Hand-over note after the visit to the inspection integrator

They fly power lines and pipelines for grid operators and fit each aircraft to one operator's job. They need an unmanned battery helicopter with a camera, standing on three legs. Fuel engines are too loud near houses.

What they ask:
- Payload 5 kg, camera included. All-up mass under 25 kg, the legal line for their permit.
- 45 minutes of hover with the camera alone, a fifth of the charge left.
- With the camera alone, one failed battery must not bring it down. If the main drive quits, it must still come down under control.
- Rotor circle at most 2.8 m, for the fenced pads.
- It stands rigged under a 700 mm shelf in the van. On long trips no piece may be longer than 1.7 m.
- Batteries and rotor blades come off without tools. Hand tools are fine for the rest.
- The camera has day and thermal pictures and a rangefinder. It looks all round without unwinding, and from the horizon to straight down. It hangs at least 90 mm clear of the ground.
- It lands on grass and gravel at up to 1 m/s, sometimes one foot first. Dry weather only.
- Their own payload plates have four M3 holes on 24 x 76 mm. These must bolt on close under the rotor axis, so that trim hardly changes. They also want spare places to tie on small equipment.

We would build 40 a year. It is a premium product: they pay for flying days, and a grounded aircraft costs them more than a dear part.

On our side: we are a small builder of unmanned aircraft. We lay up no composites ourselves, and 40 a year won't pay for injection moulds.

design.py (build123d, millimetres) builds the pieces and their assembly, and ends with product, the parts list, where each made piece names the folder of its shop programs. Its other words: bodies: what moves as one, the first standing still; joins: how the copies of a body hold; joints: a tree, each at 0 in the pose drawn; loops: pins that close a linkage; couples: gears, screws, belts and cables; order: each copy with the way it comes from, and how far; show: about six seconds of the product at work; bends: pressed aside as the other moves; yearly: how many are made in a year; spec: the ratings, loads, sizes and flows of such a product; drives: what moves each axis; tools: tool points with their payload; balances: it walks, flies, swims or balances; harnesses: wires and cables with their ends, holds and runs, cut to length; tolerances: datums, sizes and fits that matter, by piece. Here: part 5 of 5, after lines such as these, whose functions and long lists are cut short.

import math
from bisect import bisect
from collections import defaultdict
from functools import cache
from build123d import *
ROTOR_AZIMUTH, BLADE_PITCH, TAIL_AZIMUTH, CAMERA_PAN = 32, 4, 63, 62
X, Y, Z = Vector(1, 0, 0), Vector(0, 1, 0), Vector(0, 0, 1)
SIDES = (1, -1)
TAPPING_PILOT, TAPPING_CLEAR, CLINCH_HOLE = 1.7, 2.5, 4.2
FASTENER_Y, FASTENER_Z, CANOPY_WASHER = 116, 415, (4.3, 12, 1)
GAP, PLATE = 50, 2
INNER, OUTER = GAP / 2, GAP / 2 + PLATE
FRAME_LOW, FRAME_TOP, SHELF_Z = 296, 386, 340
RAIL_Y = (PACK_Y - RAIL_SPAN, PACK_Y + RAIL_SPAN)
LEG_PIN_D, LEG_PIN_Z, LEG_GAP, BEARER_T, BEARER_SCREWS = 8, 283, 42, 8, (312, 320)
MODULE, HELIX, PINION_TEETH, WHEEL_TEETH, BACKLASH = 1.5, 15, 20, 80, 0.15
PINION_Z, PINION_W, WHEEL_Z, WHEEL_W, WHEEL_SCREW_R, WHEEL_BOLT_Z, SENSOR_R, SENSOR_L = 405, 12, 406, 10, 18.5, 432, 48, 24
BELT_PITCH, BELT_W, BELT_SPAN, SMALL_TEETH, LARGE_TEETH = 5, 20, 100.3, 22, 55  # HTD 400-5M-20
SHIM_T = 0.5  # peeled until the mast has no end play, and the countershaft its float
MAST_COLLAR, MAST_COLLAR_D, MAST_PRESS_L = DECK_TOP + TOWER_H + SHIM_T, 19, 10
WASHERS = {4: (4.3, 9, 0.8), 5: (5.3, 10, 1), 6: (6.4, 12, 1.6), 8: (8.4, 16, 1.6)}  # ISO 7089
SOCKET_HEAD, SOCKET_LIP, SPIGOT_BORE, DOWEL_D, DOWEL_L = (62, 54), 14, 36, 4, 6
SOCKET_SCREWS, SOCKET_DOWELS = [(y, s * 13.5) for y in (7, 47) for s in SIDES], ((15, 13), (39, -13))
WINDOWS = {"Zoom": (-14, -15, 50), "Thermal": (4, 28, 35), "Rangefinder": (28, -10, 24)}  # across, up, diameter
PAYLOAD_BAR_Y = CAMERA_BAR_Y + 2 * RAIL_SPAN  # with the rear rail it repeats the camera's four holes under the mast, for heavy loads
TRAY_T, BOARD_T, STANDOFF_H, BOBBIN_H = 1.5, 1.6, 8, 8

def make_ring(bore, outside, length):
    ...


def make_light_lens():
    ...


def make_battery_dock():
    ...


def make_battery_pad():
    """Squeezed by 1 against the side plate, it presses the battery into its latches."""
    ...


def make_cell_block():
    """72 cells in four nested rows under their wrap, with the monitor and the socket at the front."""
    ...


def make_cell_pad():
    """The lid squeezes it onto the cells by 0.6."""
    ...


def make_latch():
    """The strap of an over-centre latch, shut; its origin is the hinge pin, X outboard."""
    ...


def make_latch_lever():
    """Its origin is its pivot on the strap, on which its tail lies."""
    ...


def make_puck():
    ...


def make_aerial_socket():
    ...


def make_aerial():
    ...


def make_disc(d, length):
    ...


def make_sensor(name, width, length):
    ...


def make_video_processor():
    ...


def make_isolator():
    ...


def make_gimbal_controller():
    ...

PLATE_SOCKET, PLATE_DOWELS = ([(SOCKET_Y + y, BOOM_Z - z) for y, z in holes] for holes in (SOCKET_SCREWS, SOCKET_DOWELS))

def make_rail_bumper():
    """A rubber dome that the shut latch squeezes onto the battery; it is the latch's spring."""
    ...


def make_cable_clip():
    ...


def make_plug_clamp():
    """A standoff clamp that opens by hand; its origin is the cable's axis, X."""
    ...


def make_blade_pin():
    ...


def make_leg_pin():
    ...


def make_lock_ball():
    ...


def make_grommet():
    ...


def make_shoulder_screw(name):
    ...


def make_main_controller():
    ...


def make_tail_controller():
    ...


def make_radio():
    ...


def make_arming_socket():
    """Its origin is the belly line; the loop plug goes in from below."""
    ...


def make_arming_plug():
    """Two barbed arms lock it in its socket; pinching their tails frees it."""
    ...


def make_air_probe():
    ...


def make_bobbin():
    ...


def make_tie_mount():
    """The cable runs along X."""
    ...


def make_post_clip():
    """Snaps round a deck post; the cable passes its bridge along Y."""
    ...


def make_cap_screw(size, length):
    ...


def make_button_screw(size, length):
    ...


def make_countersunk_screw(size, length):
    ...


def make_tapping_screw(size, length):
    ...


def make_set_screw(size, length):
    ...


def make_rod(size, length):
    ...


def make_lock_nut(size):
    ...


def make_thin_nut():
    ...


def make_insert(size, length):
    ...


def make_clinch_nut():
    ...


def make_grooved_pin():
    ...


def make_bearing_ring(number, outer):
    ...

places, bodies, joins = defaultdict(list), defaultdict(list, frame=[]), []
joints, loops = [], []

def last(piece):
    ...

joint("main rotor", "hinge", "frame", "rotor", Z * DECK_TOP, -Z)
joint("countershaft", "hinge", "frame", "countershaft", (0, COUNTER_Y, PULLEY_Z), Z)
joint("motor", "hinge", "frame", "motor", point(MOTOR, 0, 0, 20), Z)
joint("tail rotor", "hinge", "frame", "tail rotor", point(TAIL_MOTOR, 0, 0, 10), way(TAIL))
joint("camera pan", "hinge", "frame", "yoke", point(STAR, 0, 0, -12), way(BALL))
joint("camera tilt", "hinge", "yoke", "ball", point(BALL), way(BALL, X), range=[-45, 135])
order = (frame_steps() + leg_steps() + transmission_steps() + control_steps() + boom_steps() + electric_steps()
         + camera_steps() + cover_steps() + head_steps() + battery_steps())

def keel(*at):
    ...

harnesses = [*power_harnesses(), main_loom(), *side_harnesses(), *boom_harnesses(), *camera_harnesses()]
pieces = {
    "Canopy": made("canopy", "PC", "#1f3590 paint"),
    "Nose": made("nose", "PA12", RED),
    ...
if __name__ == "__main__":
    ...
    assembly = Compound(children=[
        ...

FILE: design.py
        *[at * make_ring(10.05, 13.5, SHIM_T) for at in places["Thin shim"]],  # Thin shim
        *[at * make_ring(16.1, MAST_COLLAR_D, SHIM_T) for at in places["Mast shim"]],  # Mast shim
        *[at * make_ring(10.05, 18, 1 - SHIM_T) for at in places["Thrust washer"]],  # Thrust washer
        *[at * make_ring(*CANOPY_WASHER) for at in places["Canopy washer"]],  # Canopy washer
        *[at * make_shoulder_screw("Blade bolt") for at in places["Blade bolt"]],  # Blade bolt
        *[at * make_shoulder_screw("Head bolt") for at in places["Head bolt"]],  # Head bolt
        *[at * make_shoulder_screw("Wheel bolt") for at in places["Wheel bolt"]],  # Wheel bolt
        *[at * make_blade_pin() for at in places["Blade pin"]],  # Blade pin
        *[at * make_leg_pin() for at in places["Leg pin"]],  # Leg pin
        *[at * make_lock_ball() for at in places["Lock ball"]],  # Lock ball
        *[at * make_ring(5.3, 10, LEG_GAP) for at in places["Bearer spacer"]],  # Bearer spacer
        *[at * make_latch() for at in places["Latch"]],  # Latch
        *[at * make_latch_lever() for at in places["Latch lever"]],  # Latch lever
        *[at * make_grooved_pin() for at in places["Latch pin"]],  # Latch pin
        *[at * make_rod(DOWEL_D, DOWEL_L) for at in places["Dowel"]],  # Dowel
        *[at * make_ring(3, CLINCH_HOLE, STANDOFF_H) for at in places["Standoff"]],  # Standoff
        *[at * make_ring(*WASHERS[4]) for at in places["Washer M4"]],  # Washer M4
        *[at * make_ring(*WASHERS[5]) for at in places["Washer M5"]],  # Washer M5
        *[at * make_ring(*WASHERS[6]) for at in places["Washer M6"]],  # Washer M6
        *[at * make_ring(*WASHERS[8]) for at in places["Washer M8"]],  # Washer M8
        *[at * make_clinch_nut() for at in places["Clinch nut"]],  # Clinch nut
        *[at * make_battery_pad() for at in places["Battery pad"]],  # Battery pad
        *[at * make_rail_bumper() for at in places["Rail bumper"]],  # Rail bumper
        *[at * make_cell_pad() for at in places["Cell pad"]],  # Cell pad
        *[at * make_ring(10, 12, 6.5) for at in places["Sleeve grommet"]],  # Sleeve grommet
        *[at * make_grommet() for at in places["Grommet"]],  # Grommet
        *[at * make_bobbin() for at in places["Bobbin"]],  # Bobbin
        *[at * make_isolator() for at in places["Isolator"]],  # Isolator
        *[at * make_cell_block() for at in places["Cell block"]],  # Cell block
        *[at * make_battery_dock() for at in places["Battery dock"]],  # Battery dock
        *[at * make_cable_clip() for at in places["Cable clip"]],  # Cable clip
        *[at * make_plug_clamp() for at in places["Plug clamp"]],  # Plug clamp
        *[at * make_tie_mount() for at in places["Tie mount"]],  # Tie mount
        *[at * make_post_clip() for at in places["Post clip"]],  # Post clip
        *[at * make_main_controller() for at in places["Main controller"]],  # Main controller
        *[at * make_tail_controller() for at in places["Tail controller"]],  # Tail controller
        *[at * make_arming_socket() for at in places["Arming socket"]],  # Arming socket
        *[at * make_arming_plug() for at in places["Arming plug"]],  # Arming plug
        *[at * make_radio() for at in places["Radio"]],  # Radio
        *[at * make_aerial() for at in places["Aerial"]],  # Aerial
        *[at * make_aerial_socket() for at in places["Aerial socket"]],  # Aerial socket
        *[at * make_puck() for at in places["Satellite receiver"]],  # Satellite receiver
        *[at * make_rod(6, SENSOR_L) for at in places["Speed sensor"]],  # Speed sensor
        *[at * make_air_probe() for at in places["Air probe"]],  # Air probe
        *[at * make_light_lens() for at in places["Light lens"]],  # Light lens
        *[at * make_gimbal_controller() for at in places["Gimbal controller"]],  # Gimbal controller
        *[at * make_video_processor() for at in places["Video processor"]],  # Video processor
        *[at * make_sensor("Zoom", 36, 46) for at in places["Zoom camera"]],  # Zoom camera
        *[at * make_sensor("Thermal", 26, 22) for at in places["Thermal camera"]],  # Thermal camera
        *[at * make_disc(20, 16) for at in places["Rangefinder"]],  # Rangefinder
        *[at * make_disc(WINDOWS["Zoom"][2], 2) for at in places["Zoom window"]],  # Zoom window
        *[at * make_disc(WINDOWS["Thermal"][2], 2) for at in places["Thermal window"]],  # Thermal window
        *[at * make_disc(WINDOWS["Rangefinder"][2], 2) for at in places["Rangefinder window"]],  # Rangefinder window
        *[at * make_bearing_ring("6002", False) for at in places["Bearing 6002 inner"]],  # Bearing 6002 inner
        *[at * make_bearing_ring("6002", True) for at in places["Bearing 6002 outer"]],  # Bearing 6002 outer
        *[at * make_bearing_ring("6800", False) for at in places["Bearing 6800 inner"]],  # Bearing 6800 inner
        *[at * make_bearing_ring("6800", True) for at in places["Bearing 6800 outer"]],  # Bearing 6800 outer
        *[at * make_bearing_ring("6900", False) for at in places["Bearing 6900 inner"]],  # Bearing 6900 inner
        *[at * make_bearing_ring("6900", True) for at in places["Bearing 6900 outer"]],  # Bearing 6900 outer
        *[at * make_bearing_ring("6901", False) for at in places["Bearing 6901 inner"]],  # Bearing 6901 inner
        *[at * make_bearing_ring("6901", True) for at in places["Bearing 6901 outer"]],  # Bearing 6901 outer
        *[at * make_button_screw(3, 10) for at in places["Button screw M3x10"]],  # Button screw M3x10
        *[at * make_button_screw(3, 12) for at in places["Button screw M3x12"]],  # Button screw M3x12
        *[at * make_button_screw(3, 14) for at in places["Button screw M3x14"]],  # Button screw M3x14
        *[at * make_button_screw(3, 5) for at in places["Button screw M3x5"]],  # Button screw M3x5
        *[at * make_button_screw(3, 6) for at in places["Button screw M3x6"]],  # Button screw M3x6
        *[at * make_button_screw(3, 8) for at in places["Button screw M3x8"]],  # Button screw M3x8
        *[at * make_button_screw(4, 8) for at in places["Button screw M4x8"]],  # Button screw M4x8
        *[at * make_button_screw(4, 10) for at in places["Button screw M4x10"]],  # Button screw M4x10
        *[at * make_button_screw(4, 12) for at in places["Button screw M4x12"]],  # Button screw M4x12
        *[at * make_cap_screw(2.5, 6) for at in places["Cap screw M2.5x6"]],  # Cap screw M2.5x6
        *[at * make_cap_screw(2.5, 8) for at in places["Cap screw M2.5x8"]],  # Cap screw M2.5x8
        *[at * make_cap_screw(2, 6) for at in places["Cap screw M2x6"]],  # Cap screw M2x6
        *[at * make_cap_screw(3, 8) for at in places["Cap screw M3x8"]],  # Cap screw M3x8
        *[at * make_cap_screw(3, 10) for at in places["Cap screw M3x10"]],  # Cap screw M3x10
        *[at * make_cap_screw(4, 12) for at in places["Cap screw M4x12"]],  # Cap screw M4x12
        *[at * make_cap_screw(4, 16) for at in places["Cap screw M4x16"]],  # Cap screw M4x16
        *[at * make_cap_screw(4, 35) for at in places["Cap screw M4x35"]],  # Cap screw M4x35
        *[at * make_cap_screw(4, 65) for at in places["Cap screw M4x65"]],  # Cap screw M4x65
        *[at * make_cap_screw(5, 60) for at in places["Cap screw M5x60"]],  # Cap screw M5x60
        *[at * make_cap_screw(6, 16) for at in places["Cap screw M6x16"]],  # Cap screw M6x16
        *[at * make_countersunk_screw(3, 10) for at in places["Countersunk screw M3x10"]],  # Countersunk screw M3x10
        *[at * make_insert(3, 5) for at in places["Insert M3x5"]],  # Insert M3x5
        *[at * make_insert(4, 6) for at in places["Insert M4x6"]],  # Insert M4x6
        *[at * make_rod(3, 12) for at in places["Link rod M3x12"]],  # Link rod M3x12
        *[at * make_rod(3, 22) for at in places["Link rod M3x22"]],  # Link rod M3x22
        *[at * make_rod(3, 62) for at in places["Link rod M3x62"]],  # Link rod M3x62
        *[at * make_lock_nut(4) for at in places["Lock nut M4"]],  # Lock nut M4
        *[at * make_lock_nut(5) for at in places["Lock nut M5"]],  # Lock nut M5
        *[at * make_lock_nut(6) for at in places["Lock nut M6"]],  # Lock nut M6
        *[at * make_thin_nut() for at in places["Thin nut M6"]],  # Thin nut M6
        *[at * make_set_screw(4, 6) for at in places["Set screw M4x6"]],  # Set screw M4x6
        *[at * make_set_screw(4, 8) for at in places["Set screw M4x8"]],  # Set screw M4x8
        *[at * make_tapping_screw(2.2, 6.5) for at in places["Tapping screw 2.2x6.5"]],  # Tapping screw 2.2x6.5
        *[at * make_tapping_screw(2.2, 9.5) for at in places["Tapping screw 2.2x9.5"]],  # Tapping screw 2.2x9.5
        *[at * make_tapping_screw(2.2, 16) for at in places["Tapping screw 2.2x16"]],  # Tapping screw 2.2x16
    ])


def show_step(rotor, servos, pan, tilt, seconds):
    moves = {"main rotor": rotor, "tail rotor": 5 * rotor, "camera pan": pan, "camera tilt": tilt}
    return {"move": moves | {f"servo {k}": angle for k, angle in enumerate(servos, 1)}, "seconds": seconds, "steady": True}


RATIO = WHEEL_TEETH / PINION_TEETH * LARGE_TEETH / SMALL_TEETH
DOWEL_FIT = {"size": "H7", "position": 0.04}
product = {
    "name": "Electric camera helicopter",
    "yearly": 40,
    "pieces": pieces,
    # The freewheel is taken as locked, though the rotor overruns it in autorotation; boom, arming plug, and what sits on
    # bobbins and isolators count to the frame, though they come off or sway
    "bodies": bodies,
    # "snap" on a ball-lock pin means its balls, which its button lets in; "press" on an insert means that it is melted in;
    # "glue" on a bearing or pulley means retaining compound
    "joins": joins,
    # The spindle's rocking in its dampers and the blades' lead and lag on their bolts have no joints
    "joints": joints,
    "loops": loops,
    # Each battery slides in under two rubber bumpers
    "bends": [[f"Rail bumper-{bumper}", f"Battery {half}-{k}"] for k in (1, 2) for bumper in (k, k + 2) for half in ("case", "lid")],
    "couples": [{"follows": "countershaft", "drive": "main rotor", "ratio": WHEEL_TEETH / PINION_TEETH, "between": ["Countershaft-1", "Main wheel-1"]},
                {"follows": "motor", "drive": "countershaft", "between": ["Small pulley-1", "Large pulley-1"], "belt": "Belt-1"}],
    "drives": [{"joint": "main rotor", "by": ["Main motor stator-1", "Main motor bell-1"], "rated": 2.3 * RATIO, "peak": 3.6 * RATIO, "speed": 6900},
               *[{"joint": f"servo {k}", "by": [f"Servo case-{k}", f"Servo output-{k}"], "rated": 1.6, "peak": 4, "speed": 550} for k in (1, 2, 3)],
               {"joint": "tail rotor", "by": ["Tail motor stator-1", "Tail motor bell-1"], "rated": 0.5, "peak": 0.85, "speed": 48000},
               {"joint": "camera pan", "by": ["Pan motor stator-1", "Pan motor bell-1"], "rated": 0.1, "peak": 0.2, "speed": 120},
               {"joint": "camera tilt", "by": ["Tilt motor stator-1", "Tilt motor bell-1"], "rated": 0.05, "peak": 0.1, "speed": 120}],
    "tools": [{"on": "Lower rail-2", "at": keel(0, (RAIL_Y[1] + PAYLOAD_BAR_Y) / 2, FRAME_LOW), "payload_kg": 5}],
    "balances": True,
    "tolerances": {"Side plate": {"features": [{"at": (y, z, PLATE / 2), **DOWEL_FIT} for y, z in PLATE_DOWELS]},
                   "Boom socket": {"features": [{"at": (s * (INNER - PLATE), y, z), **DOWEL_FIT} for s in SIDES for z, y in SOCKET_DOWELS]}},
    "harnesses": harnesses,
    "order": order,
    "show": [show_step(45, (12, 12, 12), -CAMERA_PAN, 20, 1), show_step(225, (-14, -14, -14), 0, 90, 1.2),
             show_step(585, (2, 2, 12), 120, 45, 1.6), show_step(1260, (10, -4, 3), 360 - CAMERA_PAN, 0, 2.4)],
    "spec": {"grams": 18000, "volts": 43.2, "watts": 1900, "run_hours": 0.75,
             "loads": [{"joint": "main rotor", "newton_metres": 2.3 * RATIO}, *[{"on": copy, "newtons": 50, "way": -Z} for copy in ("Camera base-1", last("Cross bar"))]]},
}
